**Hand-set hexapod external bone fixator**

**Who and why**
- Limb-reconstruction surgeons straighten and lengthen a lower leg over weeks. The patient makes the daily adjustment at home.
- The first set is for teaching. It is fitted to a cut model tibia held in a bench vice.

**Goals**
- Two rings joined by six adjustable struts, with nothing electric.
- 1 mm a turn. The daily 1 mm is made in four equal steps that can be felt.
- At most 0.4 N m to turn a loaded strut by hand, without tools.
- In theatre, any strut is set to length within 15 seconds. At home, release must take two separate acts.
- Length is readable to 1 mm, and the struts are told apart at a glance.

**First case**
- The lower ring's centre sits 131 mm below the upper one's, 13 mm to the right and 11 mm nearer. The ring is tilted 22.5°, right side down.
- At least 10° is corrected before any strut is exchanged.

**Loads and limits**
- 1,000 N along the bone, ring to ring.
- Frame with its bone fixings: 1.3 kg at most.
- Ring bore 155 mm. With the rings square and concentric, no strut enters that circle.
- Sweat, daily disinfectant wipes, no oiling.

**Must fit**
- M6 fixation parts, the kit's 10 mm spanner, 5 mm bone pins and 1.8 mm wires.
- Parts that enter bone: ISO 5832 implant grade.

**Volume and cost**
- 400 frames a year.
- Works cost at most €1,800 a frame. Tooling at most €15,000 in all.

**Maker**
- A mid-sized orthopaedic instrument firm with machining, sheet-metal, welding and assembly shops. Regular suppliers cover castings, forgings, mouldings, composites, springs, heat treatment and coatings.

The designer's answer:

**What the first case asks of the struts**

I place the joints on both rings and measure between their centres. The six struts start at 93 to 158 mm. One telescopic strut cannot shut to 93 mm and also open past 158 mm, so I use three sizes: 91–121, 116–152 and 143–205 mm. The ranges overlap by 5 and 9 mm, so a strut at its end can be exchanged for the next size without moving the bone.

Balancing 1,000 N on the upper ring in this pose puts up to 355 N into a strut, not the 167 N of an even share. The worst lean is 67° from the lower ring's normal.

**Rings that leave room for the leg**

The bone fixings take a row of 42 holes, 6.4 mm, on a 170 mm circle. Struts on that same circle would cut across the leg's space. With joints 45° apart, a strut's middle passes 85 × cos 22.5° = 78.5 mm from the axis, and its 15.5 mm knob reaches in to 71 mm, against a bore radius of 77.5 mm. On a 195 mm circle the knob stays at 82 mm.

A full outer band at that radius would add about 85 g a ring and take the frame to some 1.32 kg. Six tabs carry the strut holes instead, and the one longer tab gives each ring its reference side. The struts use alternate tabs, so one ring design serves top and bottom.

The ring is 8 mm 7075-T6, about 210 g. In steel the pair would weigh nearly 1.2 kg. Moulded carbon would be light, but needs a press tool for only 800 rings a year, which the tooling limit discourages. I laser-cut a blank, mill it and anodise it.

**Joints that bend 67°**

A ball joint is the simple choice. Take a 12 mm ball with a socket lip 5° past its equator. A 67° swing then leaves 18° for the neck, or 3.7 mm diameter, and the lip overlaps the ball by only 0.02 mm. That will not hold.

I use a universal joint: two forks, 12 mm across or 11 mm on the strut's body, a 5.95 mm block and two crossing pins. The fork ends are turned to a ball of at most 6 mm radius and swing clear of the floor of the opposite gap. The ears are 5.8 mm wide and pass through the opposite fork's 6.05 mm gap. A 2 mm dowel pressed into the block is the second pin and also locks the first.

Each ring fork is clamped to a shoulder bolt and swivels with it in the ring, so a strut bolts up at any heading. The strut's push acts 13 mm from the seat, and 355 N × sin 59° × 13 mm = 4.0 N m tries to open it. Tightening to 6 N m, less 0.5 N m for a nylon locking pellet, gives 5.5 / (0.2 × 6 mm) = 4.6 kN. That keeps the seat shut up to about 7 N m. The seat is only 9.8 mm² and carries 470 MPa, or 740 MPa at its edge under the 4.0 N m, so bolt and fork are 17-4PH, aged to yield at about 1,000 MPa. The strut's own forks see load along the strut only, about 50 MPa under the pin. Stainless 303 (yield 190 MPa) is enough at the rod, and the other fork is cut into the 7075 body.

**A nut that turns by hand and lets go**

A plain nut on an M6 × 1 rod gives 1 mm a turn, but the longest strut would need 62 turns in theatre. I put two threaded jaws in windows of the nut. A sleeve holds them shut. Slid down 5.6 mm, it lets leaf springs lift them out, and the rod slides freely. A moulded colour band blocks the sleeve, so release takes two acts: unclip, then slide. The band also names the strut.

Turning effort at 355 N, with friction of 0.1:
- the lead, the thread and the thrust land act at 0.16 + 0.31 + 0.34 mm
- 355 N × 0.81 mm = 0.29 N m
- the clicks add about 0.035 N m, so about 0.33 N m in all

At friction of 0.2 the sum is about 0.55 N m, over the limit. Oil is ruled out, so the jaws and thrust plate get a nickel-PTFE dry film. The patient holds the body with the other hand, since the strut can roll between its swivels.

Two sprung balls drop into four cones in the thrust plate: one click each 0.25 mm. The thread's lead angle is 3.4°, under the 6.6° friction angle at 0.1, so it holds itself. A flat-wire ring between nut and neck carries pull.

A cross pin in the rod runs in the body's slot. It stops the rod turning, limits the travel and points to the millimetre scale. Ticks alone would have to be counted from an end of the slot, up to 31 of them on the longest strut. So figures 2.3 mm high are engraved beside them each 10 mm, on both faces of the body, and filled white like the ticks.

The shortest strut has no room for a knob. From the lower joint, nut foot 46 + nut with knob 39 + rod fork 12.5 = 97.5 mm, and two struts start at 93 and 94 mm. A thin cap brings the stack to 90.5 mm.

**Holding the bone**

One 1.8 mm wire crosses the upper ring between two cross-drilled bolts. Each ring also has two 5 mm half pins in posts with set screws. Three posts are short; one holds its pin 40 mm above the ring. Pins, posts and wire bolts are implant-grade 316.

**Making 400 a year**

Forks run to 4,800 and 2,400 a year. Metal injection moulding would need a tool for each kind, and the bores would still need finishing. Turning and milling from bar needs none. The band is the only moulded piece: one tool, six colours, 2,400 a year. The jaws fit either window and either way up, so they too are one part.

Dowels, balls, set screws, M6 nuts, the post bolt and the wire are bought. There are no cables or hoses.

**Assembly and service**

1. Hold the nut skirt up. Load springs, balls, thrust plate and wire ring, then leaves and jaws. Slide on the sleeve and press on the knob or cap.
2. Snap the body's neck in. Run in the rod with its fork, fit the cross pin through the slot, lock it with its set screw through the body's bore and clip on the band.
3. Join a ring fork to each end with block and pins.
4. Bolt the struts to both rings, with a second 10 mm spanner on each fork's flats so that no torque passes through the strut.
5. Fit the bone, pins and wire.

Exchanging a strut means undoing two shoulder bolts. Five struts leave the rings free to move, so the rings must be held meanwhile. On a patient hands are not enough, and a safe exchange there is missed so far: before the frame is released for patients, the kit needs lockable rods between the rings, tested with a strut off. Where they pass clear of the struts, and how their ends lock at any tilt of the rings, has to be worked out.

**Check against the brief**

- 1,000 N ring to ring: to be tested. In the starting pose the fork seats take 4.0 of about 7 N m, and even the M6 core alone, pin-ended over 205 mm, buckles only at about 1.2 kN, against 355 N. Other poses share the load differently; their strut loads, the rings' bending and fatigue have to be worked out first.
- 10° before an exchange: met. At 11° with 4 mm of lengthening, all six lengths lie within their ranges; the tightest reaches 151 of 152 mm on the way. The full 22.5° needs longer struts in some places.
- 0.4 N m: to be tested; 0.33 N m by calculation in the starting pose.
- 1 mm a turn in four steps: met, 0.25 mm a click. Whether 0.035 N m is felt over the load's 0.29 N m is to be tested; if not, the detent springs must be stiffer.
- Setting within 15 seconds: to be tested.
- Two acts to release: met; band off, then sleeve down.
- Telling apart: met, by six colours.
- Reading to 1 mm: met. There is a tick each millimetre and a figure each 10 mm.
- 1.3 kg: about 1.15 kg by estimate with the teaching set-up's pins and wire. To be weighed, and again with the set for walking.
- 155 mm bore: met. Struts stay outside a 164 mm circle with the rings square.
- M6 parts, 10 mm spanner, 5 mm pins and 1.8 mm wire: met.
- Implant grade in bone: met; pins and wire are 316LVM to ISO 5832-1.
- Starting position: met; all six lengths lie within their ranges.
- Sweat, wipes and no oiling: to be tested, above all on the 303 and 420 pieces. If these pit, 316 must replace the 303, and a nitrogen-alloyed steel the 420.
- Cost: not costed; quotes must be held against €1,800 a frame and €15,000 of tooling. Bar and plate work, one ring design and a single mould serve it.

Weak spots still open:
- The teaching set-up's two lower pins yield at about 250 N together: 125 N × up to 67 mm = 8.4 N m, or about 680 MPa in a 5 mm pin that yields at 690 MPa. A limb that is walked on needs more pins and wires, so walking on the frame is missed so far. That set must be worked out and load-tested before any patient wears the frame, and must fit in the about 0.15 kg left under the weight limit. The model still lacks both this set and the lockable rods between the rings.
- Joint and thread play adds up to an estimated 0.8 mm a strut, and little of it is preloaded. The bone ends' shift must be measured on the loaded frame, and the joints sprung if it is too much.
- The two most loaded struts are of the shortest size, which has no knob. Fingers need about 45 N at their 14.5 mm collar.
- The band's mouth shuts off in the mould at only 0.8°, which may wear the tool; the moulder must confirm it.

design.py (build123d, millimetres) builds the pieces and their assembly, and ends with product, the parts list, where each made piece names the folder of its shop programs. Its other words: bodies: what moves as one, the first standing still; joins: how the copies of a body hold; joints: a tree, each at 0 in the pose drawn; stops: copies that meet at the end of a range; loops: pins that close a linkage; couples: gears, screws, belts and cables; followers: pushed along until they touch; springs: their two ends; order: each copy with the way it comes from, and how far; show: about six seconds of the product at work; stands: false if it is held, hung or bolted down; mounted: what a wall, door or bench holds; bends: pressed aside as the other moves; carries: the load of its use; yearly: how many are made in a year; spec: the ratings, loads, sizes and flows of such a product; drives: what moves each axis; tools: tool points with their payload. Part 1 of 2:

FILE: design.py
"""Hexapod external bone fixator: two 155 mm tabbed rings and six quick-release struts, on a model tibia.

Each strut is set by hand at its knurled nut, 1 mm a turn; the frame has no motor and nothing electric.
"""
import math
from types import SimpleNamespace

from build123d import *


# Rings
RING_BORE, RING_D, RING_T = 155, 186, 8
ROW_D, ROW_HOLES, HOLE_D = 170, 42, 6.4  # the holes take M6 fixation bolts
TAB_CIRCLE, TAB_STEP, TAB_R, TAB_BLEND = 195, 7.5, 7, 5
STRUT_HOLE = 7  # either side of the middle of each tab
TABS = {90: 7, 150: 3, 210: 3, 270: 3, 330: 3, 30: 3}  # angle: holes; the long one is the master tab
RING_EDGE = 0.4

# Pose of the rings
UPPER_Z = 260
LOWER_SHIFT, LOWER_TILT = (13, -11, -131), 22.5

# Universal joints
FORK_D, FORK_GAP, CROTCH = 12, 6.05, 6.2
EAR_R, NECK_R, NECK_Z = 2.9, 4.5, 3.3
JOINT_H, ROD_FORK_H, EDGE, EAR_LEAD = 13, 12.5, 0.3, 0.4
FORK_AF = 10  # flats on the open sides of a ring fork: a 10 mm spanner holds it there while its bolt is tightened
BLOCK, BLOCK_CORNER, BLOCK_HOLE = 5.95, 0.8, 3.5  # the block has 0.1 of play between the ears of either fork
LARGE_HOLE, LARGE_PIN_D, LARGE_PIN_L = 3.52, 3.49, 11.4
DRIVER_SLOT, CROSS_MOUTH = 0.6, 3  # a blade in the large pin's slot clocks its cross hole, whose mouths draw the small pin in
DOWEL_D, DOWEL_L = 2, 10  # ISO 8734 m6 hardened dowel
DOWEL_TIGHT, DOWEL_FREE, DOWEL_CLEAR = 1.98, 2.03, 2.1  # holes that grip it, run on it, and let it pass

# Shoulder bolt: 6 N m between two spanners, of which the pellet takes 0.5, clamps it to its fork with 4.6 kN, shut against 7 N m of tilt
HEX_AF, BOLT_HEAD_H, BOLT_CROWN = 10, 3.5, 1.5  # 10 mm spanner
SHOULDER_D, SHOULDER_L = 6.96, 8.1  # longer than the anodised ring is thick, so the fork swivels
BOLT_M, BOLT_PITCH, BOLT_THREAD_L = 6, 1, 6.7
BOLT_RELIEF_D, BOLT_RELIEF_W, BOLT_RELIEF_R = 4.7, 1.5, 0.5
# Locking pellet of nylon, pressed to the floor of a pocket in the bolt's thread: the fork's crests sink 0.35 into it
PELLET_D, PELLET_L, PELLET_EDGE = 2.1, 2, 0.2
PELLET_HOLE, PELLET_FLOOR, PELLET_AT = 2, 0.8, 4.2  # the floor from the bolt's axis, the pocket from its shoulder
PELLET_SEAT = Plane((PELLET_FLOOR, 0, -SHOULDER_L - PELLET_AT), z_dir=(1, 0, 0))

# Strut sizes: least and greatest length between the joint centres, foot of the nut, step in the body
SIZES = {"extra short": (91, 121, 46, 45), "short": (116, 152, 61.5, 53), "medium": (143, 205, 88.5, 80)}
# Strut number: size, colour, hole angle on the lower and on the upper ring, heading of the lower large pin
STRUTS = {
    1: ("medium", "Red", 30 + TAB_STEP, 90 - TAB_STEP, 245),
    2: ("extra short", "Orange", 150 - TAB_STEP, 90 + TAB_STEP, 160),
    3: ("extra short", "Yellow", 150 + TAB_STEP, 210 - TAB_STEP, 325),
    4: ("short", "Green", 270 - TAB_STEP, 210 + TAB_STEP, 245),
    5: ("short", "Blue", 270 + TAB_STEP, 330 - TAB_STEP, 260),
    6: ("short", "Violet", 30 - TAB_STEP, 330 + TAB_STEP, 325),
}

# Strut body
BODY_D, BODY_NECK_D, BORE = 11, 10.44, 6.2
ARCH_D, ARCH_Z = 6.1, 5  # the gap of its fork ends in a round arch
SLOT_W, POINTER_D, POINTER_L, POINTER_START = 3.1, 3, 11, 11
INDEX_DEPTH = 0.2  # the line across each end of the pointer
TICK_ANGLE, TICK_DEPTH = 60, 0.2  # filled white after anodising
TICK_AT, LONG_TICK_AT = 16, 26  # degrees from the middle of the slot to where a tick is deepest; it runs out 15 further on
MARK_D, MARK_DEPTH, MARK_STEP = 2.5, 0.25, 5  # round-bottomed marks on the flanks
# Figures of the scale: they read along the body, between the long ticks and the marks on the flanks, and are filled white like the ticks
FIGURE_STEP, FIGURE_AT, FIGURE_DEPTH = 10, 57, 0.25  # FIGURE_AT in degrees from the middle of the slot
FIGURE_W, FIGURE_H, FIGURE_LINE, FIGURE_PITCH = 1, 2, 0.3, 1.7  # width and height between the middles of the strokes
FIGURE_STROKES = {"a": (0, 1), "b": (1, 0.5), "c": (1, -0.5), "d": (0, -1), "e": (-1, -0.5), "f": (-1, 0.5), "g": (0, 0)}  # in half widths and half heights
DIGITS = ("abcdef", "bc", "abdeg", "abcdg", "bcfg", "acdfg", "acdefg", "abc", "abcdefg", "abcdfg")  # the strokes of 0 to 9
BODY_LEAD, NOTCH_W, NOTCH_H = 0.9, 3, 0.7  # the end opens the wire ring and keys the thrust plate

# Rod: M6 x 1 - 6g, rolled on a blank of the pitch diameter
ROD_M, ROD_PITCH, POINTER_AT = 6, 1, 4.5
ROD_BLANK, ROD_PLAIN = 5.3, 8
SPIGOT_D, SPIGOT_HOLE, SPIGOT_L, SPIGOT_PIN, SPIGOT_LEAD = 4.23, 4.2, 5.5, 2.7, 0.2  # pressed into the fork up to its shoulder, then pinned
GRUB_M, GRUB_L, GRUB_TAP_L, GRUB_DRILL_L = 3, 3, 4.5, 7  # the pointer's set screw goes in with thread-locker

# Nut, from the foot of its collar
COLLAR_D, COLLAR_H = 14.5, 9
COLLAR_RIM, KNOB_RIM, SEAM_R, SEAM_DEPTH = 2, 2.5, 0.5, 0.3  # a round groove parts the knurl of collar and knob from the plain rim above it
SKIRT_D, SKIRT_H = 10.5, 4.5
SEAT_D, SEAT_TOP, STEM_D, STEM_TOP, NOSE_D, NUT_H = 9.4, 14.4, 8.75, 28, 8.35, 31.2
# Wire ring of flat wire: it snaps into the neck's shallow groove and carries the strut's pull on flat faces
CLIP_W, CLIP_H, CLIP_ARC, CLIP_Z, CLIP_GRIP = 0.7, 0.8, 315, 1.3, 0.05  # free, its radius is less by CLIP_GRIP
NUT_GROOVE_W, NUT_GROOVE_D, BODY_GROOVE_W, BODY_GROOVE_D = 0.86, 11.95, 1.1, 9.74
OVERTRAVEL = 0.15  # the ring snaps in this far before the body is solid on the thrust plate; the nut then floats 0.21
BODY_GROOVE_TOP = CLIP_Z + NUT_GROOVE_W / 2 + OVERTRAVEL
CLIP_R = (BODY_GROOVE_D + CLIP_W) / 2
# Thrust plate: its narrow land carries the strut's push, and two balls click into its cones, 0.25 mm a click
PLATE_D, PLATE_T, LAND_D, LAND_H, TONGUE_W, TONGUE_H = 10.3, 1, 7.3, 0.1, 2.9, 0.6
CLICKS, CLICK_R, CLICK_DEPTH, CLICK_ANGLE = 4, 4.3, 0.3, 120
BALL_D, POCKET_D, POCKET_TOP = 1.5, 1.6, 8.5
SPRING_D, SPRING_WIRE, SPRING_COILS, SPRING_FREE = 1.5, 0.3, 5, 3.4  # 3.8 N on each seated ball (2.1 N in a strut that is pulled), 5.3 N between clicks
PLATE_Z = SKIRT_H - PLATE_T
BALL_Z = SKIRT_H - LAND_H - CLICK_DEPTH + BALL_D / 2 / math.sin(math.radians(CLICK_ANGLE / 2))
SPRING_Z = BALL_Z + math.sqrt((BALL_D / 2) ** 2 - (SPRING_D / 2 - SPRING_WIRE) ** 2)
SPRING_L = POCKET_TOP - SPRING_Z

# Quick release: with the band off, the sleeve is pulled out of its catch and off the jaws, and their springs lift them out of the thread
WINDOW_W, WINDOW_H, WINDOW_Z = 4, 3.55, 23.5
WINDOWS = {0: WINDOW_Z, 180: WINDOW_Z + ROD_PITCH / 2}  # heading: height; half a pitch apart, so one kind of jaw serves both
JAW_D, JAW_PLAY, JAW_BEVEL, JAW_BEVEL_H = 8.75, 0.05, 0.25, 0.55
SLEEVE_D, SLEEVE_Z, SLEEVE_H = 13, 20, 9.95
LOCK_D, LOCK_H, RELEASE_D, LOCK_EDGE, LOCK_CONE = 8.8, 5.5, 10.5, 0.15, 20
CONE_TOP = LOCK_H + (RELEASE_D - LOCK_D) / 2 / math.tan(math.radians(LOCK_CONE))
STROKE, JAW_TRAVEL = SLEEVE_Z - SEAT_TOP, (RELEASE_D - JAW_D) / 2  # 0.75 clears the thread
# Jaw spring: a bowed leaf in a keyway of the stem, under the middle of its jaw; 2.3 N at 0.7% strain shut, 0.5 N open
LEAF_W, LEAF_T, LEAF_L, LEAF_RISE, LEAF_FREE_RISE = 1.4, 0.15, 12, 0.1, 1.2
KEYWAY_W, KEYWAY_L, KEYWAY_X = 1.5, 13.5, 3.5
JAW_GROOVE_X = KEYWAY_X + LEAF_RISE + LEAF_T
# Catch: a ring in the sleeve drops into one groove of the stem when shut and into another when open; 9 N moves it
CATCH_WIRE, CATCH_ARC, CATCH_Z, CATCH_GRIP = 0.6, 325, 0.9, 0.05  # free, its radius is less by CATCH_GRIP
CATCH_DEPTH, CATCH_RAMP, CATCH_GROOVE_D, CATCH_GROOVE_W = 0.25, 30, 10.05, 0.65
CATCH_R = STEM_D / 2 - CATCH_DEPTH + CATCH_WIRE / 2 / math.cos(math.radians(CATCH_RAMP))
KNOB_D, KNOB_H, KNOB_EDGE, CAP_D, CAP_H = 15.5, 9, 0.8, 13.5, 2
HUB_D, HUB_H, HUB_BORE = 10.4, 2, 8.3
HUB_DEPTH = NUT_H - STEM_TOP  # knob and cap are pressed on until the floor of their bore sits square on the end of the nut
BAND_D, BAND_H, BAND_DRAFT, BAND_BORE_DRAFT = 11.4, 10.6, 0.8, 0.55
BAND_GRIP, BAND_RAMP, BAND_MOUTH, BAND_LEAD = 0.1, 0.8, 6.9, 30  # it grips seat and stem over its whole height, and 11 N pulls it off

# Bone fixation
M6, M6_PITCH, M6_TIP_D, NUT_T = 6, 1, 4.7, 5.2
WIRE_D, WIRE_L = 1.8, 186
WIRE_HEAD_D, WIRE_HEAD_H, WIRE_BOLT_L, WIRE_PLAIN, WIRE_HOLE, WIRE_GROOVE = 14, 5.5, 18, 6, 2, 0.4
PIN_D, PIN_FLAT, PIN_FLAT_L = 5, 0.7, 8
PIN_PITCH, PIN_CORE, PIN_ROOT, PIN_ANGLE = 1.75, 4, 1.2, 40  # thin-crested bone thread
PIN_TIP_L, PIN_TIP_D, FLUTE_X, FLUTE_L, FLUTE_R = 1, 3, 1, 3, 2  # self-tapping lead for a 4 mm pilot hole
LONG_PIN_L, SHORT_PIN_L = 175, 150
LONG_PIN_TURNS, SHORT_PIN_TURNS = 17, 21  # 30 and 37 mm of thread, which spans both cortices and keeps the plain shank out of the bone
POST_W, POST_L, POST_D, POST_HOLE = 10, 12, 15, 5.1
POST_H, POST_PIN_Z, STUD_L, STUD_PLAIN = 12, 4, 19, 4
TALL_H, TALL_PIN_Z, TALL_TAP_L, TALL_DRILL_L = 48, 40, 10, 12.5
LOCK_M, LOCK_L = 5, 5  # set screw of a post
# Half pins: ring, hole counted from the front, side of the ring, heading, reach from the post to the tip
# The tips of A and C end right under the far surface of the bone, and those of B and D just come through it
HALF_PINS = {"A": ("upper", -18, -1, -57, 99.8), "C": ("lower", -18, 1, -65, 87.8), "D": ("lower", 16, -1, 223, 96.5), "B": ("upper", 17, 1, 226, 84.5)}
WIRE_ENDS = (-12, 10)

# Model bone, as level sections: z, x0, x1, y0, y1
TIBIA = [(10, -54, -16, -25, 7), (16, -58, -11, -28, 10), (30, -51, -12, -26, 8), (48, -39, -8, -23, 5), (70, -29, 0, -21, 3), (91, -20, 9, -19, 4), (109, -12, 16, -18, 5),
         (130, -4, 22, -16, 7), (150, 4, 28, -14, 9), (170, 9, 33, -13, 11), (190, 10, 34, -11, 14), (210, 9, 34, -10, 16), (231, 6, 34, -9, 18), (257, 2, 33, -8, 22),
         (277, -2, 33, -7, 26), (296, -7, 35, -8, 31), (312, -16, 38, -11, 35), (324, -26, 42, -15, 38),
         (335, -31, 45, -18, 40), (348, -30, 45, -17, 40), (366, -24, 41, -12, 36)]
FIBULA = [(0, -24, -17, -21, -14), (8, -26, -11, -25, -10), (24, -20, -6, -24, -10), (45, -10, 2, -23, -12), (63, -1, 9, -23, -13), (77, 6, 15, -22, -13), (105, 18, 28, -21, -12),
          (119, 24, 35, -20, -10), (140, 31, 42, -19, -9), (160, 36, 47, -18, -8), (181, 37, 48, -17, -7), (201, 37, 47, -16, -6), (222, 35, 44, -16, -7), (240, 32, 41, -16, -7),
          (256, 31, 40, -16, -7), (282, 31, 40, -16, -7), (306, 31, 41, -16, -6), (319, 30, 45, -17, -3), (329, 28, 51, -18, 1), (337, 31, 50, -16, 0), (341, 38, 47, -11, -3)]
# Between these heights the tibia's oval turns into the two-lobed rim, given as its share of the oval at each 22.5 degrees from +y
LOBES_FROM, LOBES_TO = 285, 335
LOBES = (0.9, 0.95, 1.05, 1.05, 1, 1.02, 1.05, 1.05, 1, 0.68, 0.75, 0.95, 1, 1.1, 1.15, 1.1)
PLATEAU_AT, PLATEAU_SLOPE = (6, 12, 345), 0.17
SPINES = [(-2, 14, 6, 10, 11), (10, 16, 6, 10, 11)]  # x, y, half width, half depth, height
BRIDGE_FROM, BRIDGE_TO, BRIDGE_D = (8, -7, 121), (27, -15, 113), 7
OLD_HOLE_AT, OLD_HOLE_D, OLD_HOLE_L = (2, -14, 319), 4.5, 10  # an empty pin hole under the knee
CUT_AT, CUT_TILT, CUT_GAP = (22, 0, 176), 11, 2  # the osteotomy

BOTTOM = (Align.CENTER, Align.CENTER, Align.MIN)
TOP = (Align.CENTER, Align.CENTER, Align.MAX)


def half_section(*points):
    """A lathe section through (radius, z) points."""
    with BuildSketch(Plane.XZ) as section:
        with BuildLine():
            Polyline(*points, close=True)
        make_face()
    return section.sketch


def lead_in(diameter, edge=EDGE):
    """The sizes of a hole whose mouth is chamfered."""
    return {"radius": diameter / 2, "counter_sink_radius": diameter / 2 + edge, "counter_sink_angle": 90}


def row_hole(number):
    """Centre of a hole of the main row, counted anticlockwise from the front."""
    return Vector(0, -ROW_D / 2).rotate(Axis.Z, number * 360 / ROW_HOLES)


def tab_hole(angle):
    return Vector(TAB_CIRCLE / 2, 0).rotate(Axis.Z, angle)


def ring_holes():
    """The centres of the fixation holes and of the strut holes, by diameter."""
    tabs = [(middle, k - holes // 2) for middle, holes in TABS.items() for k in range(holes)]
    return {HOLE_D: [row_hole(k) for k in range(ROW_HOLES)] + [tab_hole(middle + k * TAB_STEP) for middle, k in tabs if abs(k) != 1],
            STRUT_HOLE: [tab_hole(middle + k * TAB_STEP) for middle, k in tabs if abs(k) == 1]}


def ring_outline():
    with BuildSketch() as outline:
        Circle(RING_D / 2)
        for middle, holes in TABS.items():
            span = (holes - 1) * TAB_STEP
            with BuildLine(mode=Mode.PRIVATE) as spine:
                CenterArc((0, 0), TAB_CIRCLE / 2, middle - span / 2, span)
            SlotArc(spine.edges()[0], 2 * TAB_R)
        fillet([v for v in outline.vertices() if abs(math.hypot(v.X, v.Y) - RING_D / 2) < 1e-3 and abs(v.Y) > 1], TAB_BLEND)
    return outline.sketch


def make_ring():
    outline = ring_outline()
    with BuildPart() as ring:
        extrude(outline, RING_T / 2, both=True)
        Hole(RING_BORE / 2)
        chamfer(ring.faces().filter_by(Plane.XY).edges(), RING_EDGE)
        for diameter, holes in ring_holes().items():
            with Locations([Plane(hole + Vector(0, 0, side * RING_T / 2), z_dir=(0, 0, side)) for hole in holes for side in (1, -1)]):
                CounterSinkHole(**lead_in(diameter), depth=RING_T / 2)
    return ring.part


def ear_points():
    """One flank of a fork's ear, as (x, z): where tip and neck meet, the neck's centre, and where it leaves the fork."""
    centre = Vector(math.sqrt((EAR_R + NECK_R) ** 2 - NECK_Z**2), NECK_Z)
    return centre * (EAR_R / (EAR_R + NECK_R)), centre, centre + Vector(0, NECK_R)


def ear_waste():
    """What is milled from both flanks of a fork; the joint centre is the origin and the shank points to +z."""
    meet, centre, leave = ear_points()
    with BuildSketch(Plane.XZ) as waste:
        with BuildLine():
            RadiusArc((0, -EAR_R), meet, -EAR_R)
            RadiusArc(meet, leave, NECK_R)
            Polyline(leave, (leave.X, -FORK_D), (0, -FORK_D), (0, -EAR_R))
        make_face()
        mirror(about=Plane.YZ)
    return waste.sketch


def fork_blank(diameter, *shank):
    """A ball-ended turning; shank lists the (radius, z) points of the rest."""
    with BuildSketch(Plane.XZ) as section:
        with BuildLine():
            RadiusArc((0, -diameter / 2), (diameter / 2, 0), -diameter / 2)
            Polyline((diameter / 2, 0), *shank, (0, shank[-1][1]), (0, -diameter / 2))
        make_face()
    return section.sketch


def make_fork(diameter, shank, pin_hole, crotch=CROTCH):
    """Two necked ears on a turned shank, with their pin along y."""
    blank, waste = fork_blank(diameter, *shank), ear_waste()
    with BuildPart() as fork:
        revolve(blank, Axis.Z)
        extrude(waste, diameter, both=True, mode=Mode.SUBTRACT)
        with Locations((0, 0, crotch)):
            Box(2 * diameter, FORK_GAP, 2 * diameter, align=TOP, mode=Mode.SUBTRACT)
        with BuildSketch(Plane.YZ):
            mouth = FORK_GAP / 2 + EDGE
            Polygon((-mouth, -EAR_R), (mouth, -EAR_R), (0, mouth - EAR_R), align=None)
        extrude(amount=diameter, both=True, mode=Mode.SUBTRACT)
        with Locations(Plane.XZ.offset(diameter / 2), Plane.ZX.offset(diameter / 2)):
            CounterSinkHole(**lead_in(pin_hole, EAR_LEAD), depth=diameter / 2)
    return fork.part


def make_ring_fork():
    r = FORK_D / 2
    blank = make_fork(FORK_D, [(r, JOINT_H - EDGE), (r - EDGE, JOINT_H)], LARGE_HOLE)
    with BuildPart() as fork:
        add(blank)
        Box(FORK_AF, 2 * FORK_D, 3 * JOINT_H, mode=Mode.INTERSECT)
        Hole(BOLT_M / 2)
    return fork.part


def make_rod_fork():
    r = FORK_D / 2
    blank = make_fork(FORK_D, [(r, ROD_FORK_H - 2 * EDGE), (r - 2 * EDGE, ROD_FORK_H)], DOWEL_FREE)
    with BuildPart() as fork:
        add(blank)
        with Locations((0, 0, ROD_FORK_H)):
            CounterSinkHole(**lead_in(SPIGOT_HOLE, SPIGOT_LEAD))
        with Locations(Plane((0, -r, ROD_FORK_H - SPIGOT_PIN), z_dir=(0, -1, 0))):
            CounterSinkHole(**lead_in(DOWEL_TIGHT))
    return fork.part


def make_block():
    """The large pin lies along z, the small pin along y."""
    with BuildPart() as block:
        Box(BLOCK, BLOCK, BLOCK)
        chamfer(block.edges().filter_by(Axis.Z), BLOCK_CORNER)
        with Locations((0, 0, BLOCK / 2)):
            CounterSinkHole(**lead_in(BLOCK_HOLE))
        with Locations(Plane.XZ.offset(BLOCK / 2)):
            CounterSinkHole(**lead_in(DOWEL_TIGHT))
    return block.part


def make_large_pin():
    with BuildPart() as pin:
        Cylinder(LARGE_PIN_D / 2, LARGE_PIN_L)
        chamfer(pin.edges().filter_by(GeomType.CIRCLE), EDGE)
        with Locations(Plane.XZ.offset(LARGE_PIN_D / 2), Plane.ZX.offset(LARGE_PIN_D / 2)):
            CounterSinkHole(DOWEL_CLEAR / 2, CROSS_MOUTH / 2, LARGE_PIN_D / 2, counter_sink_angle=90)
        with Locations((0, 0, LARGE_PIN_L / 2)):
            Box(DRIVER_SLOT, LARGE_PIN_L, DRIVER_SLOT, align=TOP, mode=Mode.SUBTRACT)
    return pin.part


def make_shoulder_bolt():
    """The head bears at z = 0 and the shank points to -z."""
    corner, end, r = HEX_AF / math.sqrt(3), -SHOULDER_L - BOLT_THREAD_L, BOLT_M / 2
    relief, tip = -SHOULDER_L - BOLT_RELIEF_W, r - BOLT_RELIEF_D / 2
    with BuildPart() as bolt:
        with BuildSketch(Plane.XZ):
            with BuildLine():
                Polyline((FORK_D / 2, BOLT_HEAD_H - BOLT_CROWN), (FORK_D / 2, 0), (SHOULDER_D / 2, 0), (SHOULDER_D / 2, -SHOULDER_L), (r - tip, -SHOULDER_L),
                         (r - tip, relief), (r, relief), (r, end + tip), (r - tip, end), (0, end), (0, BOLT_HEAD_H))
                TangentArc((0, BOLT_HEAD_H), (FORK_D / 2, BOLT_HEAD_H - BOLT_CROWN), tangent=(1, 0))
            make_face()
            fillet([v for v in vertices() if abs(v.X - (r - tip)) < 1e-6 and v.Y > end], BOLT_RELIEF_R)
        revolve(axis=Axis.Z)
        with BuildSketch():
            RegularPolygon(corner, 6)
        extrude(amount=-end, both=True, mode=Mode.INTERSECT)
        with Locations(PELLET_SEAT):
            Cylinder(PELLET_HOLE / 2, r, align=BOTTOM, mode=Mode.SUBTRACT)
    return bolt.part


def make_locking_pellet():
    """Its chamfered end stands on z = 0, the floor of its pocket."""
    with BuildPart() as pellet:
        Cylinder(PELLET_D / 2, PELLET_L, align=BOTTOM)
        chamfer(pellet.edges().sort_by(Axis.Z)[0], PELLET_EDGE)
    return pellet.part


def scale_ticks(size):
    """Each millimetre of the scale: its place on the body, and whether it is a long mark."""
    least, most = SIZES[size][:2]
    return [(POINTER_START + length - least, length % MARK_STEP == 0) for length in range(least, most + 1)]


def figure_strokes(size, kinds):
    """Middles of the strokes of the scale's figures, along the body and across it; each figure is centred on its tick."""
    least, most = SIZES[size][:2]
    return [(POINTER_START + length - least + (k - 1) * FIGURE_PITCH + FIGURE_STROKES[stroke][0] * FIGURE_W / 2, FIGURE_STROKES[stroke][1] * FIGURE_H / 2)
            for length in range(least, most + 1) if length % FIGURE_STEP == 0
            for k, digit in enumerate(str(length)) for stroke in DIGITS[int(digit)] if stroke in kinds]


def make_body(size):
    least, most, foot, step = SIZES[size]
    r, neck, end, groove = BODY_D / 2, BODY_NECK_D / 2, foot + PLATE_Z, foot + BODY_GROOVE_TOP
    blank = make_fork(BODY_D, [(r, step - EDGE), (neck, step), (neck, groove - BODY_GROOVE_W), (BODY_GROOVE_D / 2, groove - BODY_GROOVE_W),
                               (BODY_GROOVE_D / 2, groove), (neck, groove), (neck, end - BODY_LEAD), (neck - BODY_LEAD, end)], DOWEL_FREE, ARCH_Z)
    flank = 2 * TICK_DEPTH * math.tan(math.radians(TICK_ANGLE / 2))
    with BuildPart() as body:
        add(blank)
        with Locations(Plane.YZ.shift_origin((0, 0, ARCH_Z))):
            Hole(ARCH_D / 2)
        with Locations((0, 0, end)):
            CounterSinkHole(**lead_in(BORE, LOCK_EDGE))
            Box(2 * BODY_D, NOTCH_W, NOTCH_H, align=TOP, mode=Mode.SUBTRACT)
        with BuildSketch(Plane.XZ):
            with Locations((0, POINTER_START + (most - least) / 2)):
                SlotCenterToCenter(most - least - (SLOT_W - POINTER_D), SLOT_W, rotation=90)
        extrude(amount=r, both=True, mode=Mode.SUBTRACT)
        for kind, angle in ((False, TICK_AT), (True, LONG_TICK_AT)):
            with BuildSketch(*[Plane.YZ.rotated((0, 0, side * angle)) for side in (1, -1)]):
                for z in [z for z, long in scale_ticks(size) if long == kind]:
                    Polygon((r - TICK_DEPTH, z), (r + TICK_DEPTH, z - flank), (r + TICK_DEPTH, z + flank), align=None)
                mirror(about=Plane.YZ)
            extrude(amount=SLOT_W / 2, both=True, mode=Mode.SUBTRACT)
        for heading in (90 - FIGURE_AT, 270 - FIGURE_AT):
            out = Vector(1, 0).rotate(Axis.Z, heading)
            with BuildSketch(Plane(out * (r - FIGURE_DEPTH), x_dir=(0, 0, 1), z_dir=out)):
                with Locations(figure_strokes(size, "adg")):
                    Rectangle(FIGURE_W + FIGURE_LINE, FIGURE_LINE)
                with Locations(figure_strokes(size, "bcef")):
                    Rectangle(FIGURE_LINE, FIGURE_H / 2 + FIGURE_LINE)
            extrude(amount=r, mode=Mode.SUBTRACT)
        with Locations([Plane.XZ.shift_origin((side * (r - MARK_DEPTH + MARK_D / 2), 0, z)) for z, long in scale_ticks(size) if long for side in (1, -1)]):
            Hole(MARK_D / 2)
    return body.part


def make_extra_short_body():
    return make_body("extra short")


def make_short_body():
    return make_body("short")


def make_medium_body():
    return make_body("medium")


def rod_shoulder(size):
    """From the rod's inner end to the shoulder that its fork sits on."""
    return SIZES[size][0] - ROD_FORK_H - (POINTER_START - POINTER_AT)


def make_rod(size):
    shoulder, r, blank, spigot = rod_shoulder(size), ROD_M / 2, ROD_BLANK / 2, SPIGOT_D / 2
    end = shoulder + SPIGOT_L
    section = half_section((0, 0), (blank - EDGE, 0), (blank, EDGE), (blank, ROD_PLAIN), (r, ROD_PLAIN), (r, shoulder), (spigot, shoulder), (spigot, end - EDGE), (spigot - EDGE, end), (0, end))
    with BuildPart() as rod:
        revolve(section, Axis.Z)
        Cylinder(GRUB_M / 2, GRUB_TAP_L, align=BOTTOM, mode=Mode.SUBTRACT)
        Cylinder(GRUB_M / 2 - 0.25, GRUB_DRILL_L, align=BOTTOM, mode=Mode.SUBTRACT)
        with Locations(Plane.XZ.shift_origin((0, 0, POINTER_AT))):
            Hole(POINTER_D / 2)
        with Locations(Plane.XZ.shift_origin((0, 0, shoulder + SPIGOT_PIN))):
            Hole(DOWEL_CLEAR / 2)
    return rod.part


def make_extra_short_rod():
    return make_rod("extra short")


def make_short_rod():
    return make_rod("short")


def make_medium_rod():
    return make_rod("medium")


def make_pointer():
    """Cross pin that runs in the body's slot; the scale is read at the line across its ends."""
    with BuildPart() as pointer:
        Cylinder(POINTER_D / 2, POINTER_L)
        chamfer(pointer.edges().filter_by(GeomType.CIRCLE), EDGE)
        with BuildSketch(Plane.YZ):
            with Locations([(0, end * POINTER_L / 2) for end in (1, -1)]):
                RegularPolygon(INDEX_DEPTH, 4)
        extrude(amount=POINTER_D, both=True, mode=Mode.SUBTRACT)
    return pointer.part


def catch_grooves():
    """The stem's two V-grooves as (radius, z) points, the lower one first."""
    r, half = STEM_D / 2, CATCH_DEPTH / math.tan(math.radians(CATCH_RAMP))
    return [[(r, z - half), (r - CATCH_DEPTH, z), (r, z + half)] for z in (SEAT_TOP + CATCH_Z, SLEEVE_Z + CATCH_Z)]


def make_nut():
    """Knurled collar, band seat and jaw carrier in one; it turns on the neck of the body."""
    collar, skirt, bore = COLLAR_D / 2, SKIRT_D / 2, BORE / 2
    low, high = CLIP_Z - NUT_GROOVE_W / 2, CLIP_Z + NUT_GROOVE_W / 2
    opened, shut = catch_grooves()
    section = half_section(
        (skirt + EDGE, 0), (collar - EDGE, 0), (collar, EDGE), (collar, COLLAR_H - EDGE), (collar - EDGE, COLLAR_H), (SEAT_D / 2, COLLAR_H), (SEAT_D / 2, SEAT_TOP),
        (STEM_D / 2, SEAT_TOP), *opened, *shut, (STEM_D / 2, STEM_TOP - EDGE), (NOSE_D / 2, STEM_TOP), (NOSE_D / 2, NUT_H - EDGE), (NOSE_D / 2 - EDGE, NUT_H), (bore, NUT_H), (bore, SKIRT_H),
        (skirt, SKIRT_H), (skirt, high), (NUT_GROOVE_D / 2, high), (NUT_GROOVE_D / 2, low), (skirt, low), (skirt, EDGE))
    with BuildPart() as nut:
        revolve(section, Axis.Z)
        with Locations((0, 0, COLLAR_H - COLLAR_RIM)):
            Torus(collar - SEAM_DEPTH + SEAM_R, SEAM_R, mode=Mode.SUBTRACT)
        for heading, z in WINDOWS.items():
            side = Plane.YZ.rotated((0, 0, heading)).shift_origin((0, 0, z))
            with BuildSketch(side):
                Rectangle(WINDOW_W, WINDOW_H)
            extrude(amount=collar, mode=Mode.SUBTRACT)
            with BuildSketch(side.offset(KEYWAY_X)):
                SlotOverall(KEYWAY_L, KEYWAY_W, rotation=90)
            extrude(amount=collar, mode=Mode.SUBTRACT)
        with Locations([(0, side * CLICK_R, SKIRT_H) for side in (1, -1)]):
            Cylinder(POCKET_D / 2, POCKET_TOP - SKIRT_H, align=BOTTOM, mode=Mode.SUBTRACT)
    return nut.part


def make_thrust_plate():
    """It stands on z = 0, with its tongue along x in the notch of the body."""
    r, bore, land, track = PLATE_D / 2, BORE / 2, LAND_D / 2, PLATE_T - LAND_H
    section = half_section((bore, -TONGUE_H), (r, -TONGUE_H), (r, track - LOCK_EDGE), (r - LOCK_EDGE, track), (land, track), (land, PLATE_T), (bore, PLATE_T))
    with BuildPart() as plate:
        revolve(section, Axis.Z)
        with Locations([(0, side * (TONGUE_W + PLATE_D) / 2) for side in (1, -1)]):
            Box(2 * PLATE_D, PLATE_D, PLATE_T, align=TOP, mode=Mode.SUBTRACT)
        with Locations((0, 0, track)):
            with PolarLocations(CLICK_R, CLICKS):
                Cone(0, CLICK_DEPTH * math.tan(math.radians(CLICK_ANGLE / 2)), CLICK_DEPTH, align=TOP, mode=Mode.SUBTRACT)
    return plate.part


def make_wire_ring():
    with BuildPart() as ring:
        with BuildSketch(Plane.XZ):
            with Locations((CLIP_R, 0)):
                Rectangle(CLIP_W, CLIP_H)
        revolve(axis=Axis.Z, revolution_arc=CLIP_ARC)
    return ring.part


def make_catch_ring():
    with BuildPart() as ring:
        with BuildSketch(Plane.XZ):
            with Locations((CATCH_R, 0)):
                Circle(CATCH_WIRE / 2)
        revolve(axis=Axis.Z, revolution_arc=CATCH_ARC)
    return ring.part


def make_detent_spring():
    """The room that the coil takes, at its fitted length."""
    with BuildPart() as spring:
        Cylinder(SPRING_D / 2, SPRING_L, align=BOTTOM)
        Hole(SPRING_D / 2 - SPRING_WIRE)
    return spring.part


def make_jaw():
    """A segment of an M6 nut, grooved for its spring. On its centre line a crest lies at mid-height, so it meshes either way up."""
    r, half = JAW_D / 2, (WINDOW_H - JAW_PLAY) / 2
    section = half_section((ROD_M / 2, -half), (r - JAW_BEVEL, -half), (r, JAW_BEVEL_H - half), (r, half - JAW_BEVEL_H), (r - JAW_BEVEL, half), (ROD_M / 2, half))
    with BuildPart() as jaw:
        revolve(section, Axis.Z)
        Box(JAW_D, WINDOW_W - JAW_PLAY, JAW_D, align=(Align.MIN, Align.CENTER, Align.CENTER), mode=Mode.INTERSECT)
        Box(2 * JAW_GROOVE_X, KEYWAY_W, JAW_D, mode=Mode.SUBTRACT)
    return jaw.part


def make_jaw_spring():
    """The leaf as the shut jaw holds it, nearly flat: its ends lie on x = 0 and its crown points to +x."""
    with BuildPart() as spring:
        with BuildLine() as bow:
            ThreePointArc((LEAF_T / 2, 0, -LEAF_L / 2), (LEAF_T / 2 + LEAF_RISE, 0, 0), (LEAF_T / 2, 0, LEAF_L / 2))
        with BuildSketch(Plane(bow.line @ 0, x_dir=(0, 1, 0), z_dir=bow.line % 0)):
            Rectangle(LEAF_W, LEAF_T)
        sweep(path=bow.line)
    return spring.part


def make_sleeve():
    r, lock, release, groove = SLEEVE_D / 2, LOCK_D / 2, RELEASE_D / 2, CATCH_GROOVE_D / 2
    low, high = CATCH_Z - CATCH_GROOVE_W / 2, CATCH_Z + CATCH_GROOVE_W / 2
    section = half_section((lock + LOCK_EDGE, 0), (r - EDGE, 0), (r, EDGE), (r, SLEEVE_H - EDGE), (r - EDGE, SLEEVE_H), (release + EDGE, SLEEVE_H), (release, SLEEVE_H - EDGE),
                           (release, CONE_TOP), (lock, LOCK_H), (lock, high), (groove, high), (groove, low), (lock, low), (lock, LOCK_EDGE))
    with BuildPart() as sleeve:
        revolve(section, Axis.Z)
    return sleeve.part


def make_knob():
    r, hub, bore, top = KNOB_D / 2, HUB_D / 2, HUB_BORE / 2, HUB_H + KNOB_H
    section = half_section((bore, EDGE), (bore + EDGE, 0), (hub - EDGE, 0), (hub, EDGE), (hub, HUB_H), (r - EDGE, HUB_H), (r, HUB_H + EDGE), (r, top - KNOB_EDGE), (r - KNOB_EDGE, top),
                           (BORE / 2, top), (BORE / 2, HUB_DEPTH), (bore, HUB_DEPTH))
    with BuildPart() as knob:
        revolve(section, Axis.Z)
        with Locations((0, 0, top - KNOB_RIM)):
            Torus(r - SEAM_DEPTH + SEAM_R, SEAM_R, mode=Mode.SUBTRACT)
    return knob.part


def make_cap():
    """Takes the knob's place on the extra short strut."""
    r, hub, bore, top = CAP_D / 2, HUB_D / 2, HUB_BORE / 2, HUB_H + CAP_H
    section = half_section((bore, EDGE), (bore + EDGE, 0), (hub - EDGE, 0), (hub, EDGE), (hub, HUB_H), (r - EDGE, HUB_H), (r, HUB_H + EDGE), (r, top - EDGE), (r - EDGE, top),
                           (BORE / 2, top), (BORE / 2, HUB_DEPTH), (bore, HUB_DEPTH))
    with BuildPart() as cap:
        revolve(section, Axis.Z)
    return cap.part


def band_bore():
    """The band's stepped bore as (radius, z) points, from its top down; each step has the full grip at its top and next to none at its foot."""
    r, seat, step = (STEM_D - BAND_GRIP) / 2, (SEAT_D - BAND_GRIP) / 2, SEAT_TOP - COLLAR_H
    draft = math.tan(math.radians(BAND_BORE_DRAFT))
    return (r, BAND_H), (r + (BAND_H - step - BAND_RAMP) * draft, step + BAND_RAMP), (seat, step), (seat + step * draft, 0)


def band_mouth():
    """The wedge that is left out of the band; its flanks lead the band onto the stem."""
    r = (STEM_D - BAND_GRIP) / 2
    lip = Vector(-math.sqrt(r**2 - (BAND_MOUTH / 2) ** 2), BAND_MOUTH / 2)
    out = lip + Vector(-r, 0).rotate(Axis.Z, -BAND_LEAD)
    with BuildPart() as mouth:
        with BuildSketch():
            Polygon((lip.X + lip.Y / math.tan(math.radians(BAND_LEAD)), 0), out, (out.X, -out.Y), align=None)
        extrude(amount=BAND_H, taper=-BAND_DRAFT)
    return mouth.part


def make_band():
    """Colour clip that names the strut and blocks its sleeve, as a second lock; its mouth faces -x."""
    lean, mouth = BAND_H * math.tan(math.radians(BAND_DRAFT)), band_mouth()
    section = half_section((BAND_D / 2, 0), (BAND_D / 2 - lean, BAND_H), *band_bore())
    with BuildPart() as band:
        revolve(section, Axis.Z)
        add(mouth, mode=Mode.SUBTRACT)
    return band.part


def stud_points(length):
    """An M6 shank below z = 0, from its root to the axis."""
    r, tip = M6 / 2, (M6 - M6_TIP_D) / 2
    return (r, 0), (r, -length + tip), (r - tip, -length), (0, -length)


def make_wire_bolt():
    """Cannulated bolt: the wire passes along x, and the groove under the head presses it on the ring."""
    r = WIRE_HEAD_D / 2
    section = half_section((0, WIRE_HEAD_H), (r - EDGE, WIRE_HEAD_H), (r, WIRE_HEAD_H - EDGE), (r, 0), *stud_points(WIRE_BOLT_L))
    with BuildPart() as bolt:
        revolve(section, Axis.Z)
        Box(2 * WIRE_HEAD_D, HEX_AF, 3 * WIRE_BOLT_L, mode=Mode.INTERSECT)
        with Locations(Plane.YZ.shift_origin((0, 0, WIRE_GROOVE - WIRE_HOLE / 2))):
            Hole(WIRE_HOLE / 2)
    return bolt.part


def make_short_post():
    """One-hole pin clamp with an M6 stud; the pin passes along x."""
    r = POST_D / 2
    section = half_section((0, POST_H), (r, POST_H), (r, 0), *stud_points(STUD_L))
    with BuildPart() as post:
        revolve(section, Axis.Z)
        Box(POST_L, POST_W, 3 * STUD_L, mode=Mode.INTERSECT)
        with Locations(Plane((-POST_L / 2, 0, POST_PIN_Z), z_dir=(-1, 0, 0))):
            CounterSinkHole(**lead_in(POST_HOLE))
        with Locations((0, 0, POST_H)):
            Hole(LOCK_M / 2, POST_H - POST_PIN_Z)
    return post.part


def make_tall_post():
    """Tall pin clamp with a tapped foot; the pin passes along x."""
    with BuildPart() as post:
        Box(POST_L, POST_W, TALL_H, align=BOTTOM)
        with Locations(Plane((-POST_L / 2, 0, TALL_PIN_Z), z_dir=(-1, 0, 0))):
            CounterSinkHole(**lead_in(POST_HOLE))
        with Locations((0, 0, TALL_H)):
            Hole(LOCK_M / 2, TALL_H - TALL_PIN_Z)
        Cylinder(M6 / 2, TALL_TAP_L, align=BOTTOM, mode=Mode.SUBTRACT)
        Cylinder((M6 - M6_PITCH) / 2, TALL_DRILL_L, align=BOTTOM, mode=Mode.SUBTRACT)
    return post.part


def bone_thread(turns):
    """The groove of a half pin's thread, a turn at a time, from one pitch before the tip."""
    root, depth = PIN_CORE / 2, (PIN_D - PIN_CORE) / 2 + 0.1
    top = PIN_ROOT / 2 + depth * math.tan(math.radians(PIN_ANGLE / 2))
    section = half_section((root, -PIN_ROOT / 2), (root + depth, -top), (root + depth, top), (root, PIN_ROOT / 2))
    with BuildPart() as turn:
        with BuildLine() as path:
            Helix(PIN_PITCH, PIN_PITCH, root)
        sweep(section, path.line, is_frenet=True)
    return [Pos(0, 0, k * PIN_PITCH) * turn.part for k in range(-1, turns)]


def pin_blank(length):
    r = PIN_D / 2
    return half_section((0, 0), (PIN_TIP_D / 2, 0), (r, PIN_TIP_L), (r, length - EDGE), (r - EDGE, length), (0, length))


def make_half_pin(length, turns):
    """The threaded and fluted tip is at z = 0; the driver takes the flat at the other end."""
    r, section, groove = PIN_D / 2, pin_blank(length), bone_thread(turns)
    with BuildPart() as pin:
        revolve(section, Axis.Z)
        for turn in groove:
            add(turn, mode=Mode.SUBTRACT)
        with BuildSketch(Plane.YZ.offset(FLUTE_X)):
            with Locations((-FLUTE_R, 0)):
                SlotOverall(2 * FLUTE_L, 2 * FLUTE_R, rotation=90)
        extrude(amount=r, mode=Mode.SUBTRACT)
        with Locations((r - PIN_FLAT, 0, length)):
            Box(PIN_D, PIN_D, PIN_FLAT_L, align=(Align.MIN, Align.CENTER, Align.MAX), mode=Mode.SUBTRACT)
    return pin.part


def make_long_half_pin():
    return make_half_pin(LONG_PIN_L, LONG_PIN_TURNS)


def make_short_half_pin():
    return make_half_pin(SHORT_PIN_L, SHORT_PIN_TURNS)


# Bought standard parts
def make_wire():
    """Kirschner wire, 400 long with a bayonet point, as it is left once drilled through, tensioned to 1,300 N and cut off at its bolts."""
    with BuildPart() as wire:
        Cylinder(WIRE_D / 2, WIRE_L)
    return wire.part


def make_dowel():
    with BuildPart() as dowel:
        Cylinder(DOWEL_D / 2, DOWEL_L, align=BOTTOM)
        chamfer(dowel.edges().filter_by(GeomType.CIRCLE), DOWEL_D / 10)
    return dowel.part


def make_set_screw(diameter, length, key):
    with BuildPart() as screw:
        Cylinder(diameter / 2, length, align=TOP)
        chamfer(screw.edges().sort_by(Axis.Z)[0], 0.12 * diameter)
        with BuildSketch():
            RegularPolygon(key / 2, 6, major_radius=False)
        extrude(amount=-0.39 * length, mode=Mode.SUBTRACT)
    return screw.part


def make_pointer_screw():
    return make_set_screw(GRUB_M, GRUB_L, 1.5)


def make_post_screw():
    return make_set_screw(LOCK_M, LOCK_L, 2.5)


def make_ball():
    with BuildPart() as ball:
        Sphere(BALL_D / 2)
    return ball.part


def make_hexagon(height):
    r = HEX_AF / 2
    crown = half_section((0, 0), (r, 0), (r + 1, 0.6), (r + 1, height - 0.6), (r, height), (0, height))
    with BuildPart() as hexagon:
        with BuildSketch():
            RegularPolygon(r, 6, major_radius=False)
        extrude(amount=height)
        revolve(crown, Axis.Z, mode=Mode.INTERSECT)
    return hexagon.part


def make_hex_nut():
    hexagon = make_hexagon(NUT_T)
    with BuildPart() as nut:
        add(hexagon)
        Hole(M6 / 2)
    return nut.part


def make_post_bolt():
    hexagon = make_hexagon(4)
    with BuildPart() as bolt:
        add(hexagon)
        Cylinder(M6 / 2, 16, align=TOP)
        chamfer(bolt.edges().sort_by(Axis.Z)[0], 0.6)
    return bolt.part


# Where things stand
RINGS = {"upper": Plane((0, 0, UPPER_Z)), "lower": Plane(Pos(0, 0, UPPER_Z) * Pos(LOWER_SHIFT) * Rot(0, LOWER_TILT, 0))}


def frame(origin, y, z):
    return Plane(origin, x_dir=y.cross(z), z_dir=z).location


def point(place, x=0, y=0, z=0):
    return (place * Pos(x, y, z)).position


def way(place, x=0, y=0, z=1):
    return point(place, x, y, z) - place.position


def lay_strut(number):
    """Centres, axes and frames of one strut."""
    size, colour, lower_angle, upper_angle, heading = STRUTS[number]
    lower, upper, lift = RINGS["lower"], RINGS["upper"], Vector(0, 0, RING_T / 2 + JOINT_H)
    foot, head = lower.from_local_coords(tab_hole(lower_angle) + lift), upper.from_local_coords(tab_hole(upper_angle) - lift)
    length, along = (head - foot).length, (head - foot).normalized()
    foot_pin = way(lower.location * Rot(0, 0, heading), 1, 0, 0)
    small_pin = along.cross(foot_pin).normalized()
    head_pin = small_pin.cross(upper.z_dir).normalized()
    least, most, nut_z, _ = SIZES[size]
    body = frame(foot, small_pin, along)
    nut = body * Pos(0, 0, nut_z) * Rot(0, 0, -90)
    return SimpleNamespace(
        number=number, size=size, colour=colour, foot=foot, head=head, length=length, along=along, foot_pin=foot_pin, small_pin=small_pin, head_pin=head_pin,
        travel=(least - length, most - length), body=body, nut=nut, plate=body * Pos(0, 0, nut_z + PLATE_Z), jaws=[nut * Pos(0, 0, z) * Rot(0, 0, turn) for turn, z in WINDOWS.items()],
        balls=[nut * Pos(0, side * CLICK_R) for side in (1, -1)], rod=body * Pos(0, 0, POINTER_START - POINTER_AT + length - least),
        rod_fork=frame(head, small_pin, -along), forks=(frame(foot, foot_pin, -lower.z_dir), frame(head, head_pin, upper.z_dir)),
        blocks=(frame(foot, -small_pin, foot_pin), frame(head, small_pin, head_pin)))


def lay_post(name):
    """A post stands on z = 0 with its pin heading along +x; the pin's frame has its tip at the origin."""
    ring, hole, side, heading, reach = HALF_PINS[name]
    place = RINGS[ring].location * Pos(row_hole(hole) + Vector(0, 0, side * RING_T / 2)) * Rot(0, 0, heading) * Rot(90 - 90 * side, 0, 0)
    pin_z = TALL_PIN_Z if name == "B" else POST_PIN_Z
    return SimpleNamespace(ring=ring, place=place, pin=place * Pos(reach, 0, pin_z) * Rot(0, -90, 0), screw=place * Pos(0, 0, pin_z + PIN_D / 2 + LOCK_L),
                           under=place * Pos(0, 0, -RING_T) * Rot(180, 0, 0))


struts = [lay_strut(number) for number in STRUTS]
posts = {name: lay_post(name) for name in HALF_PINS}
wire_feet = [RINGS["upper"].from_local_coords(row_hole(k) + Vector(0, 0, RING_T / 2)) for k in WIRE_ENDS]
wire_way = (wire_feet[1] - wire_feet[0]).normalized()
wire_bolts = [Plane(foot, x_dir=wire_way, z_dir=(0, 0, 1)).location for foot in wire_feet]
wire_place = Plane((wire_feet[0] + wire_feet[1]) / 2 + Vector(0, 0, WIRE_D / 2), z_dir=wire_way).location


def even(rows, count=30):
    """Rows at even steps, on curves that pass through the given ones and never overshoot them."""
    steps = [math.hypot(b[0] - a[0], max(abs(v - u) for u, v in zip(a[1:], b[1:]))) for a, b in zip(rows, rows[1:])]
    rates = [[(v - u) / h for u, v in zip(a, b)] for a, b, h in zip(rows, rows[1:], steps)]
    slopes = [rates[0], *([2 * p * q / (p + q) if p * q > 0 else 0 for p, q in zip(a, b)] for a, b in zip(rates, rates[1:])), rates[-1]]
    for i in range(count):
        s, k = i * sum(steps) / (count - 1), 0
        while k < len(steps) - 1 and s > steps[k]:
            s, k = s - steps[k], k + 1
        t, h = s / steps[k], steps[k]
        yield [(1 + 2 * t) * (1 - t) ** 2 * a + t * (1 - t) ** 2 * h * p + t * t * (3 - 2 * t) * b + t * t * (t - 1) * h * q for a, b, p, q in zip(rows[k], rows[k + 1], slopes[k], slopes[k + 1])]


def bone_loft(rows, lobes=(1,) * 16):
    with BuildPart() as bone:
        for z, x0, x1, y0, y1 in even(rows):
            share = min(max((z - LOBES_FROM) / (LOBES_TO - LOBES_FROM), 0), 1)
            oval = [Vector(0, 1 + (lobe - 1) * share**2 * (3 - 2 * share)).rotate(Axis.Z, 22.5 * k) for k, lobe in enumerate(lobes)]
            with BuildSketch(Plane(((x0 + x1) / 2, (y0 + y1) / 2, z))):
                with BuildLine():
                    add(Edge.make_spline([Vector(p.X * (x1 - x0) / 2, p.Y * (y1 - y0) / 2) for p in oval], periodic=True, parameters=list(range(17))))
                make_face()
        loft()
    return bone.part


def above_plateau():
    """The room over the knee's sloping joint face and its two spines."""
    x0, y0, z0 = PLATEAU_AT

    def height(x, y):
        return z0 + PLATEAU_SLOPE * (x - x0 + y - y0) + sum(h * math.exp(-(((x - a) / w) ** 2) - ((y - b) / d) ** 2) for a, b, w, d, h in SPINES)

    face = Face.make_surface_from_array_of_points([[(x, y, height(x, y)) for x in range(-39, 55, 3)] for y in range(-28, 53, 4)], tol=0.05)
    return Solid.extrude(face, (0, 0, 50))


def make_bone(ring):
    """One fragment of the bought model tibia and fibula, with the holes that the pins and the wire leave in it."""
    upper = ring == "upper"
    tibia, fibula, room = bone_loft(TIBIA, LOBES), bone_loft(FIBULA), above_plateau()
    cut = Plane(Pos(CUT_AT) * Rot(0, CUT_TILT, 0)).offset(CUT_GAP / 2 if upper else -CUT_GAP / 2)
    bridge = Vector(BRIDGE_TO) - Vector(BRIDGE_FROM)
    tapped = revolve(pin_blank(SHORT_PIN_L), Axis.Z)  # the pilot hole and the thread that a pin cuts in it, plain at the major diameter
    with BuildPart() as bone:
        add(tibia)
        add(room, mode=Mode.SUBTRACT)
        add(fibula)
        with Locations(Plane(BRIDGE_FROM, z_dir=bridge)):
            Cylinder(BRIDGE_D / 2, bridge.length, align=BOTTOM)
        split(bisect_by=cut, keep=Keep.TOP if upper else Keep.BOTTOM)
        with Locations([post.pin for post in posts.values() if post.ring == ring]):
            add(tapped, mode=Mode.SUBTRACT)
        if upper:
            with Locations(wire_place):
                Cylinder(WIRE_D / 2, WIRE_L, mode=Mode.SUBTRACT)
            with Locations(Plane(OLD_HOLE_AT, z_dir=(0, 1, 0))):
                Cylinder(OLD_HOLE_D / 2, 2 * OLD_HOLE_L, mode=Mode.SUBTRACT)
    return bone.part


def make_upper_bone():
    return make_bone("upper")


def make_lower_bone():
    return make_bone("lower")

if __name__ == "__main__":
    ring, ring_fork, rod_fork, block, large_pin, shoulder_bolt = make_ring(), make_ring_fork(), make_rod_fork(), make_block(), make_large_pin(), make_shoulder_bolt()
    body, rod = {size: make_body(size) for size in SIZES}, {size: make_rod(size) for size in SIZES}
    nut, wire_ring, ball, spring, jaw, sleeve = make_nut(), make_wire_ring(), make_ball(), make_detent_spring(), make_jaw(), make_sleeve()
    knob, cap, band, dowel, pointer, pointer_screw = make_knob(), make_cap(), make_band(), make_dowel(), make_pointer(), make_pointer_screw()
    wire_bolt, short_post, post_screw, hex_nut = make_wire_bolt(), make_short_post(), make_post_screw(), make_hex_nut()
    plate, catch_ring, jaw_spring, long_pin, short_pin = make_thrust_plate(), make_catch_ring(), make_jaw_spring(), make_long_half_pin(), make_short_half_pin()
    pellet = make_locking_pellet()
    across = Rot(90, 0, 0) * Pos(0, 0, -DOWEL_L / 2)
    band_at = [s.nut * Pos(0, 0, COLLAR_H) * Rot(0, 0, 90) for s in struts]
    assembly = Compound(children=[
        RINGS["lower"].location * ring,  # Ring-1
        RINGS["upper"].location * ring,  # Ring-2
        *[place * ring_fork for s in struts for place in s.forks],  # Ring fork
        *[place * Pos(0, 0, JOINT_H + SHOULDER_L) * shoulder_bolt for s in struts for place in s.forks],  # Shoulder bolt
        *[place * Pos(0, 0, JOINT_H + SHOULDER_L) * PELLET_SEAT.location * pellet for s in struts for place in s.forks],  # Locking pellet
        *[place * block for s in struts for place in s.blocks],  # Block
        *[place * large_pin for s in struts for place in s.blocks],  # Large pin
        *[place * across * dowel for s in struts for place in s.blocks],  # Small pin
        *[s.body * body[s.size] for s in struts if s.size == "extra short"],  # Extra short body
        *[s.body * body[s.size] for s in struts if s.size == "short"],  # Short body
        *[s.body * body[s.size] for s in struts if s.size == "medium"],  # Medium body
        *[s.rod * rod[s.size] for s in struts if s.size == "extra short"],  # Extra short rod
        *[s.rod * rod[s.size] for s in struts if s.size == "short"],  # Short rod
        *[s.rod * rod[s.size] for s in struts if s.size == "medium"],  # Medium rod
        *[s.rod_fork * rod_fork for s in struts],  # Rod fork
        *[s.rod_fork * Pos(0, 0, ROD_FORK_H - SPIGOT_PIN) * across * dowel for s in struts],  # Rod pin
        *[s.rod * Pos(0, 0, POINTER_AT) * Rot(90, 0, 0) * pointer for s in struts],  # Pointer
        *[s.rod * Rot(180, 0, 0) * pointer_screw for s in struts],  # Pointer screw
        *[s.nut * nut for s in struts],  # Nut
        *[s.nut * Pos(0, 0, CLIP_Z) * wire_ring for s in struts],  # Wire ring
        *[s.plate * plate for s in struts],  # Thrust plate
        *[place * Pos(0, 0, BALL_Z) * ball for s in struts for place in s.balls],  # Detent ball
        *[place * Pos(0, 0, SPRING_Z) * spring for s in struts for place in s.balls],  # Detent spring
        *[place * Pos(KEYWAY_X, 0) * jaw_spring for s in struts for place in s.jaws],  # Jaw spring
        *[place * jaw for s in struts for place in s.jaws],  # Jaw
        *[s.nut * Pos(0, 0, SLEEVE_Z + CATCH_Z) * catch_ring for s in struts],  # Catch ring
        *[s.nut * Pos(0, 0, SLEEVE_Z) * sleeve for s in struts],  # Sleeve
        *[s.nut * Pos(0, 0, STEM_TOP) * knob for s in struts if s.size != "extra short"],  # Knob
        *[s.nut * Pos(0, 0, STEM_TOP) * cap for s in struts if s.size == "extra short"],  # Cap
        band_at[0] * band,  # Red band-1
        band_at[1] * band,  # Orange band-1
        band_at[2] * band,  # Yellow band-1
        band_at[3] * band,  # Green band-1
        band_at[4] * band,  # Blue band-1
        band_at[5] * band,  # Violet band-1
        wire_place * make_wire(),  # Wire-1
        *[place * Pos(0, 0, WIRE_D - WIRE_GROOVE) * wire_bolt for place in wire_bolts],  # Wire bolt
        *[place * Pos(0, 0, -RING_T - NUT_T) * hex_nut for place in wire_bolts],  # Wire nut
        *[posts[name].place * short_post for name in "ACD"],  # Short post
        *[posts[name].under * hex_nut for name in "ACD"],  # Post nut
        posts["B"].place * make_tall_post(),  # Tall post-1
        posts["B"].under * make_post_bolt(),  # Post bolt-1
        *[posts[name].screw * post_screw for name in "ACDB"],  # Post screw
        *[posts[name].pin * long_pin for name in "AC"],  # Long half pin
        *[posts[name].pin * short_pin for name in "DB"],  # Short half pin
        Location() * make_lower_bone(),  # Lower bone-1
        Location() * make_upper_bone(),  # Upper bone-1
    ])


def thread(male, d, pitch, start, end):
    return {"male": male, "d": d, "pitch": pitch, "from": list(start), "to": list(end)}


def made(name, material, finish, **more):
    return {name: {"folder": name.lower().replace(" ", "_"), "material": material, "finish": finish, **more}}


def bone_piece(ring):
    return {"bought": f"model tibia with fibula, {ring} fragment", "material": "rigid polyurethane foam", "finish": "#e4dcae plastic", "prop": True, "grams": 50}


ALUMINIUM, STAINLESS, SPRING_STEEL = "aluminium 7075-T6", "stainless steel 303", "stainless spring steel 301"
IMPLANT = "stainless steel 316"  # the shop's name for cold-drawn 316LVM to ISO 5832-1, yield 690 MPa
HARD = "stainless steel 420"  # every piece of it is hardened, and tempered under 400 C
AGED = "stainless steel 17-4PH"  # cut as solution treated, then age-hardened to H1025
BLACK, STEEL, MATT = "#1b1b1d anodised", "stainless steel", "bead-blasted stainless steel"
COLOURS = {"Red": "#c8281e", "Orange": "#ee7a24", "Yellow": "#e8c82a", "Green": "#3c9a32", "Blue": "#1e62dc", "Violet": "#6b5a80"}
pieces = {
    **made("Ring", ALUMINIUM, BLACK),
    **made("Ring fork", AGED, STEEL, threads=[thread(False, BOLT_M, BOLT_PITCH, (0, 0, JOINT_H), (0, 0, CROTCH))]),
    **made("Shoulder bolt", AGED, STEEL, threads=[thread(True, BOLT_M, BOLT_PITCH, (0, 0, -SHOULDER_L), (0, 0, -SHOULDER_L - BOLT_THREAD_L))]),
    **made("Locking pellet", "PA6", "white plastic"),
    **made("Block", STAINLESS, STEEL), **made("Large pin", HARD, STEEL), **made("Rod fork", STAINLESS, STEEL),
    **made("Nut", STAINLESS, MATT), **made("Sleeve", STAINLESS, MATT), **made("Knob", STAINLESS, MATT), **made("Cap", STAINLESS, MATT),
    **made("Jaw", HARD, STEEL, threads=[thread(False, ROD_M, ROD_PITCH, (0, 0, WINDOW_H / 2), (0, 0, -WINDOW_H / 2))]),
    **made("Thrust plate", HARD, STEEL), **made("Pointer", STAINLESS, STEEL), **made("Catch ring", SPRING_STEEL, STEEL, flexible=True),
    **made("Wire ring", SPRING_STEEL, STEEL, flexible=True), **made("Jaw spring", SPRING_STEEL, STEEL, flexible=True), **made("Detent spring", "stainless steel 304", STEEL),
    **made("Wire bolt", IMPLANT, STEEL, threads=[thread(True, M6, M6_PITCH, (0, 0, -WIRE_PLAIN), (0, 0, -WIRE_BOLT_L))]),
    **made("Short post", IMPLANT, STEEL), **made("Tall post", IMPLANT, STEEL),
    **made("Long half pin", IMPLANT, STEEL), **made("Short half pin", IMPLANT, STEEL),
    **{f"{colour} band": {"folder": "band", "material": "acetal (POM)", "finish": f"{code} plastic", "flexible": True} for colour, code in COLOURS.items()},
    **{name: {"bought": standard, "material": IMPLANT, "finish": STEEL} for name, standard in {
        "Pointer screw": "ISO4026 M3x3", "Wire nut": "ISO4032 M6", "Post nut": "ISO4032 M6", "Post bolt": "ISO4017 M6x16",
        "Post screw": "ISO4026 M5x5"}.items()},
    **{name: {"bought": "hardened dowel pin ISO 8734 2 x 10 C1", "material": HARD, "finish": STEEL, "grams": 0.25} for name in ("Small pin", "Rod pin")},
    "Wire": {"bought": "Kirschner wire ISO 5838-3, 1.8 x 400, bayonet point, hard-drawn 316LVM, yield 1100 MPa", "material": IMPLANT, "finish": STEEL, "grams": 3.8},
    "Detent ball": {"bought": "BALL 1.5", "material": HARD, "finish": STEEL},
    "Lower bone": bone_piece("lower"), "Upper bone": bone_piece("upper"),
}
for size in SIZES:
    pieces |= made(f"{size.capitalize()} body", ALUMINIUM, BLACK)
    pieces |= made(f"{size.capitalize()} rod", IMPLANT, STEEL, threads=[thread(True, ROD_M, ROD_PITCH, (0, 0, ROD_PLAIN), (0, 0, rod_shoulder(size)))])

bodies = {"lower ring": ["Ring-1"], "upper ring": [
    "Ring-2", "Upper bone-1", "Wire-1", "Wire bolt-1", "Wire bolt-2", "Wire nut-1", "Wire nut-2", "Short post-1", "Post nut-1", "Post screw-1", "Long half pin-1",
    "Tall post-1", "Post bolt-1", "Post screw-4", "Short half pin-2"]}
joins, joints, stops, loops, couples, followers, springs, bends = [], [], [], [], [], [], [], []
lower_up, upper_up = RINGS["lower"].z_dir, RINGS["upper"].z_dir
BAND_OFF = 12
STRUT_LOAD = 355  # newtons in the two most loaded struts when the frame carries its 1,000 N
# A universal joint's forks meet sooner the more it is bent: one pin's bend, and how far the other then swings each way from straight
SWING = ((0, 93), (15, 92), (20, 84), (27, 66), (35, 47), (45, 36), (56, 30), (70, 26))


def joint(name, kind, on, moves, at, axis, **more):
    joints.append({"name": name, "type": kind, "on": on, "moves": moves, "at": list(at), "axis": list(axis), **more})


def bend(axis, fixed, moving):
    return math.degrees(math.atan2(fixed.cross(moving).dot(axis), fixed.dot(moving)))
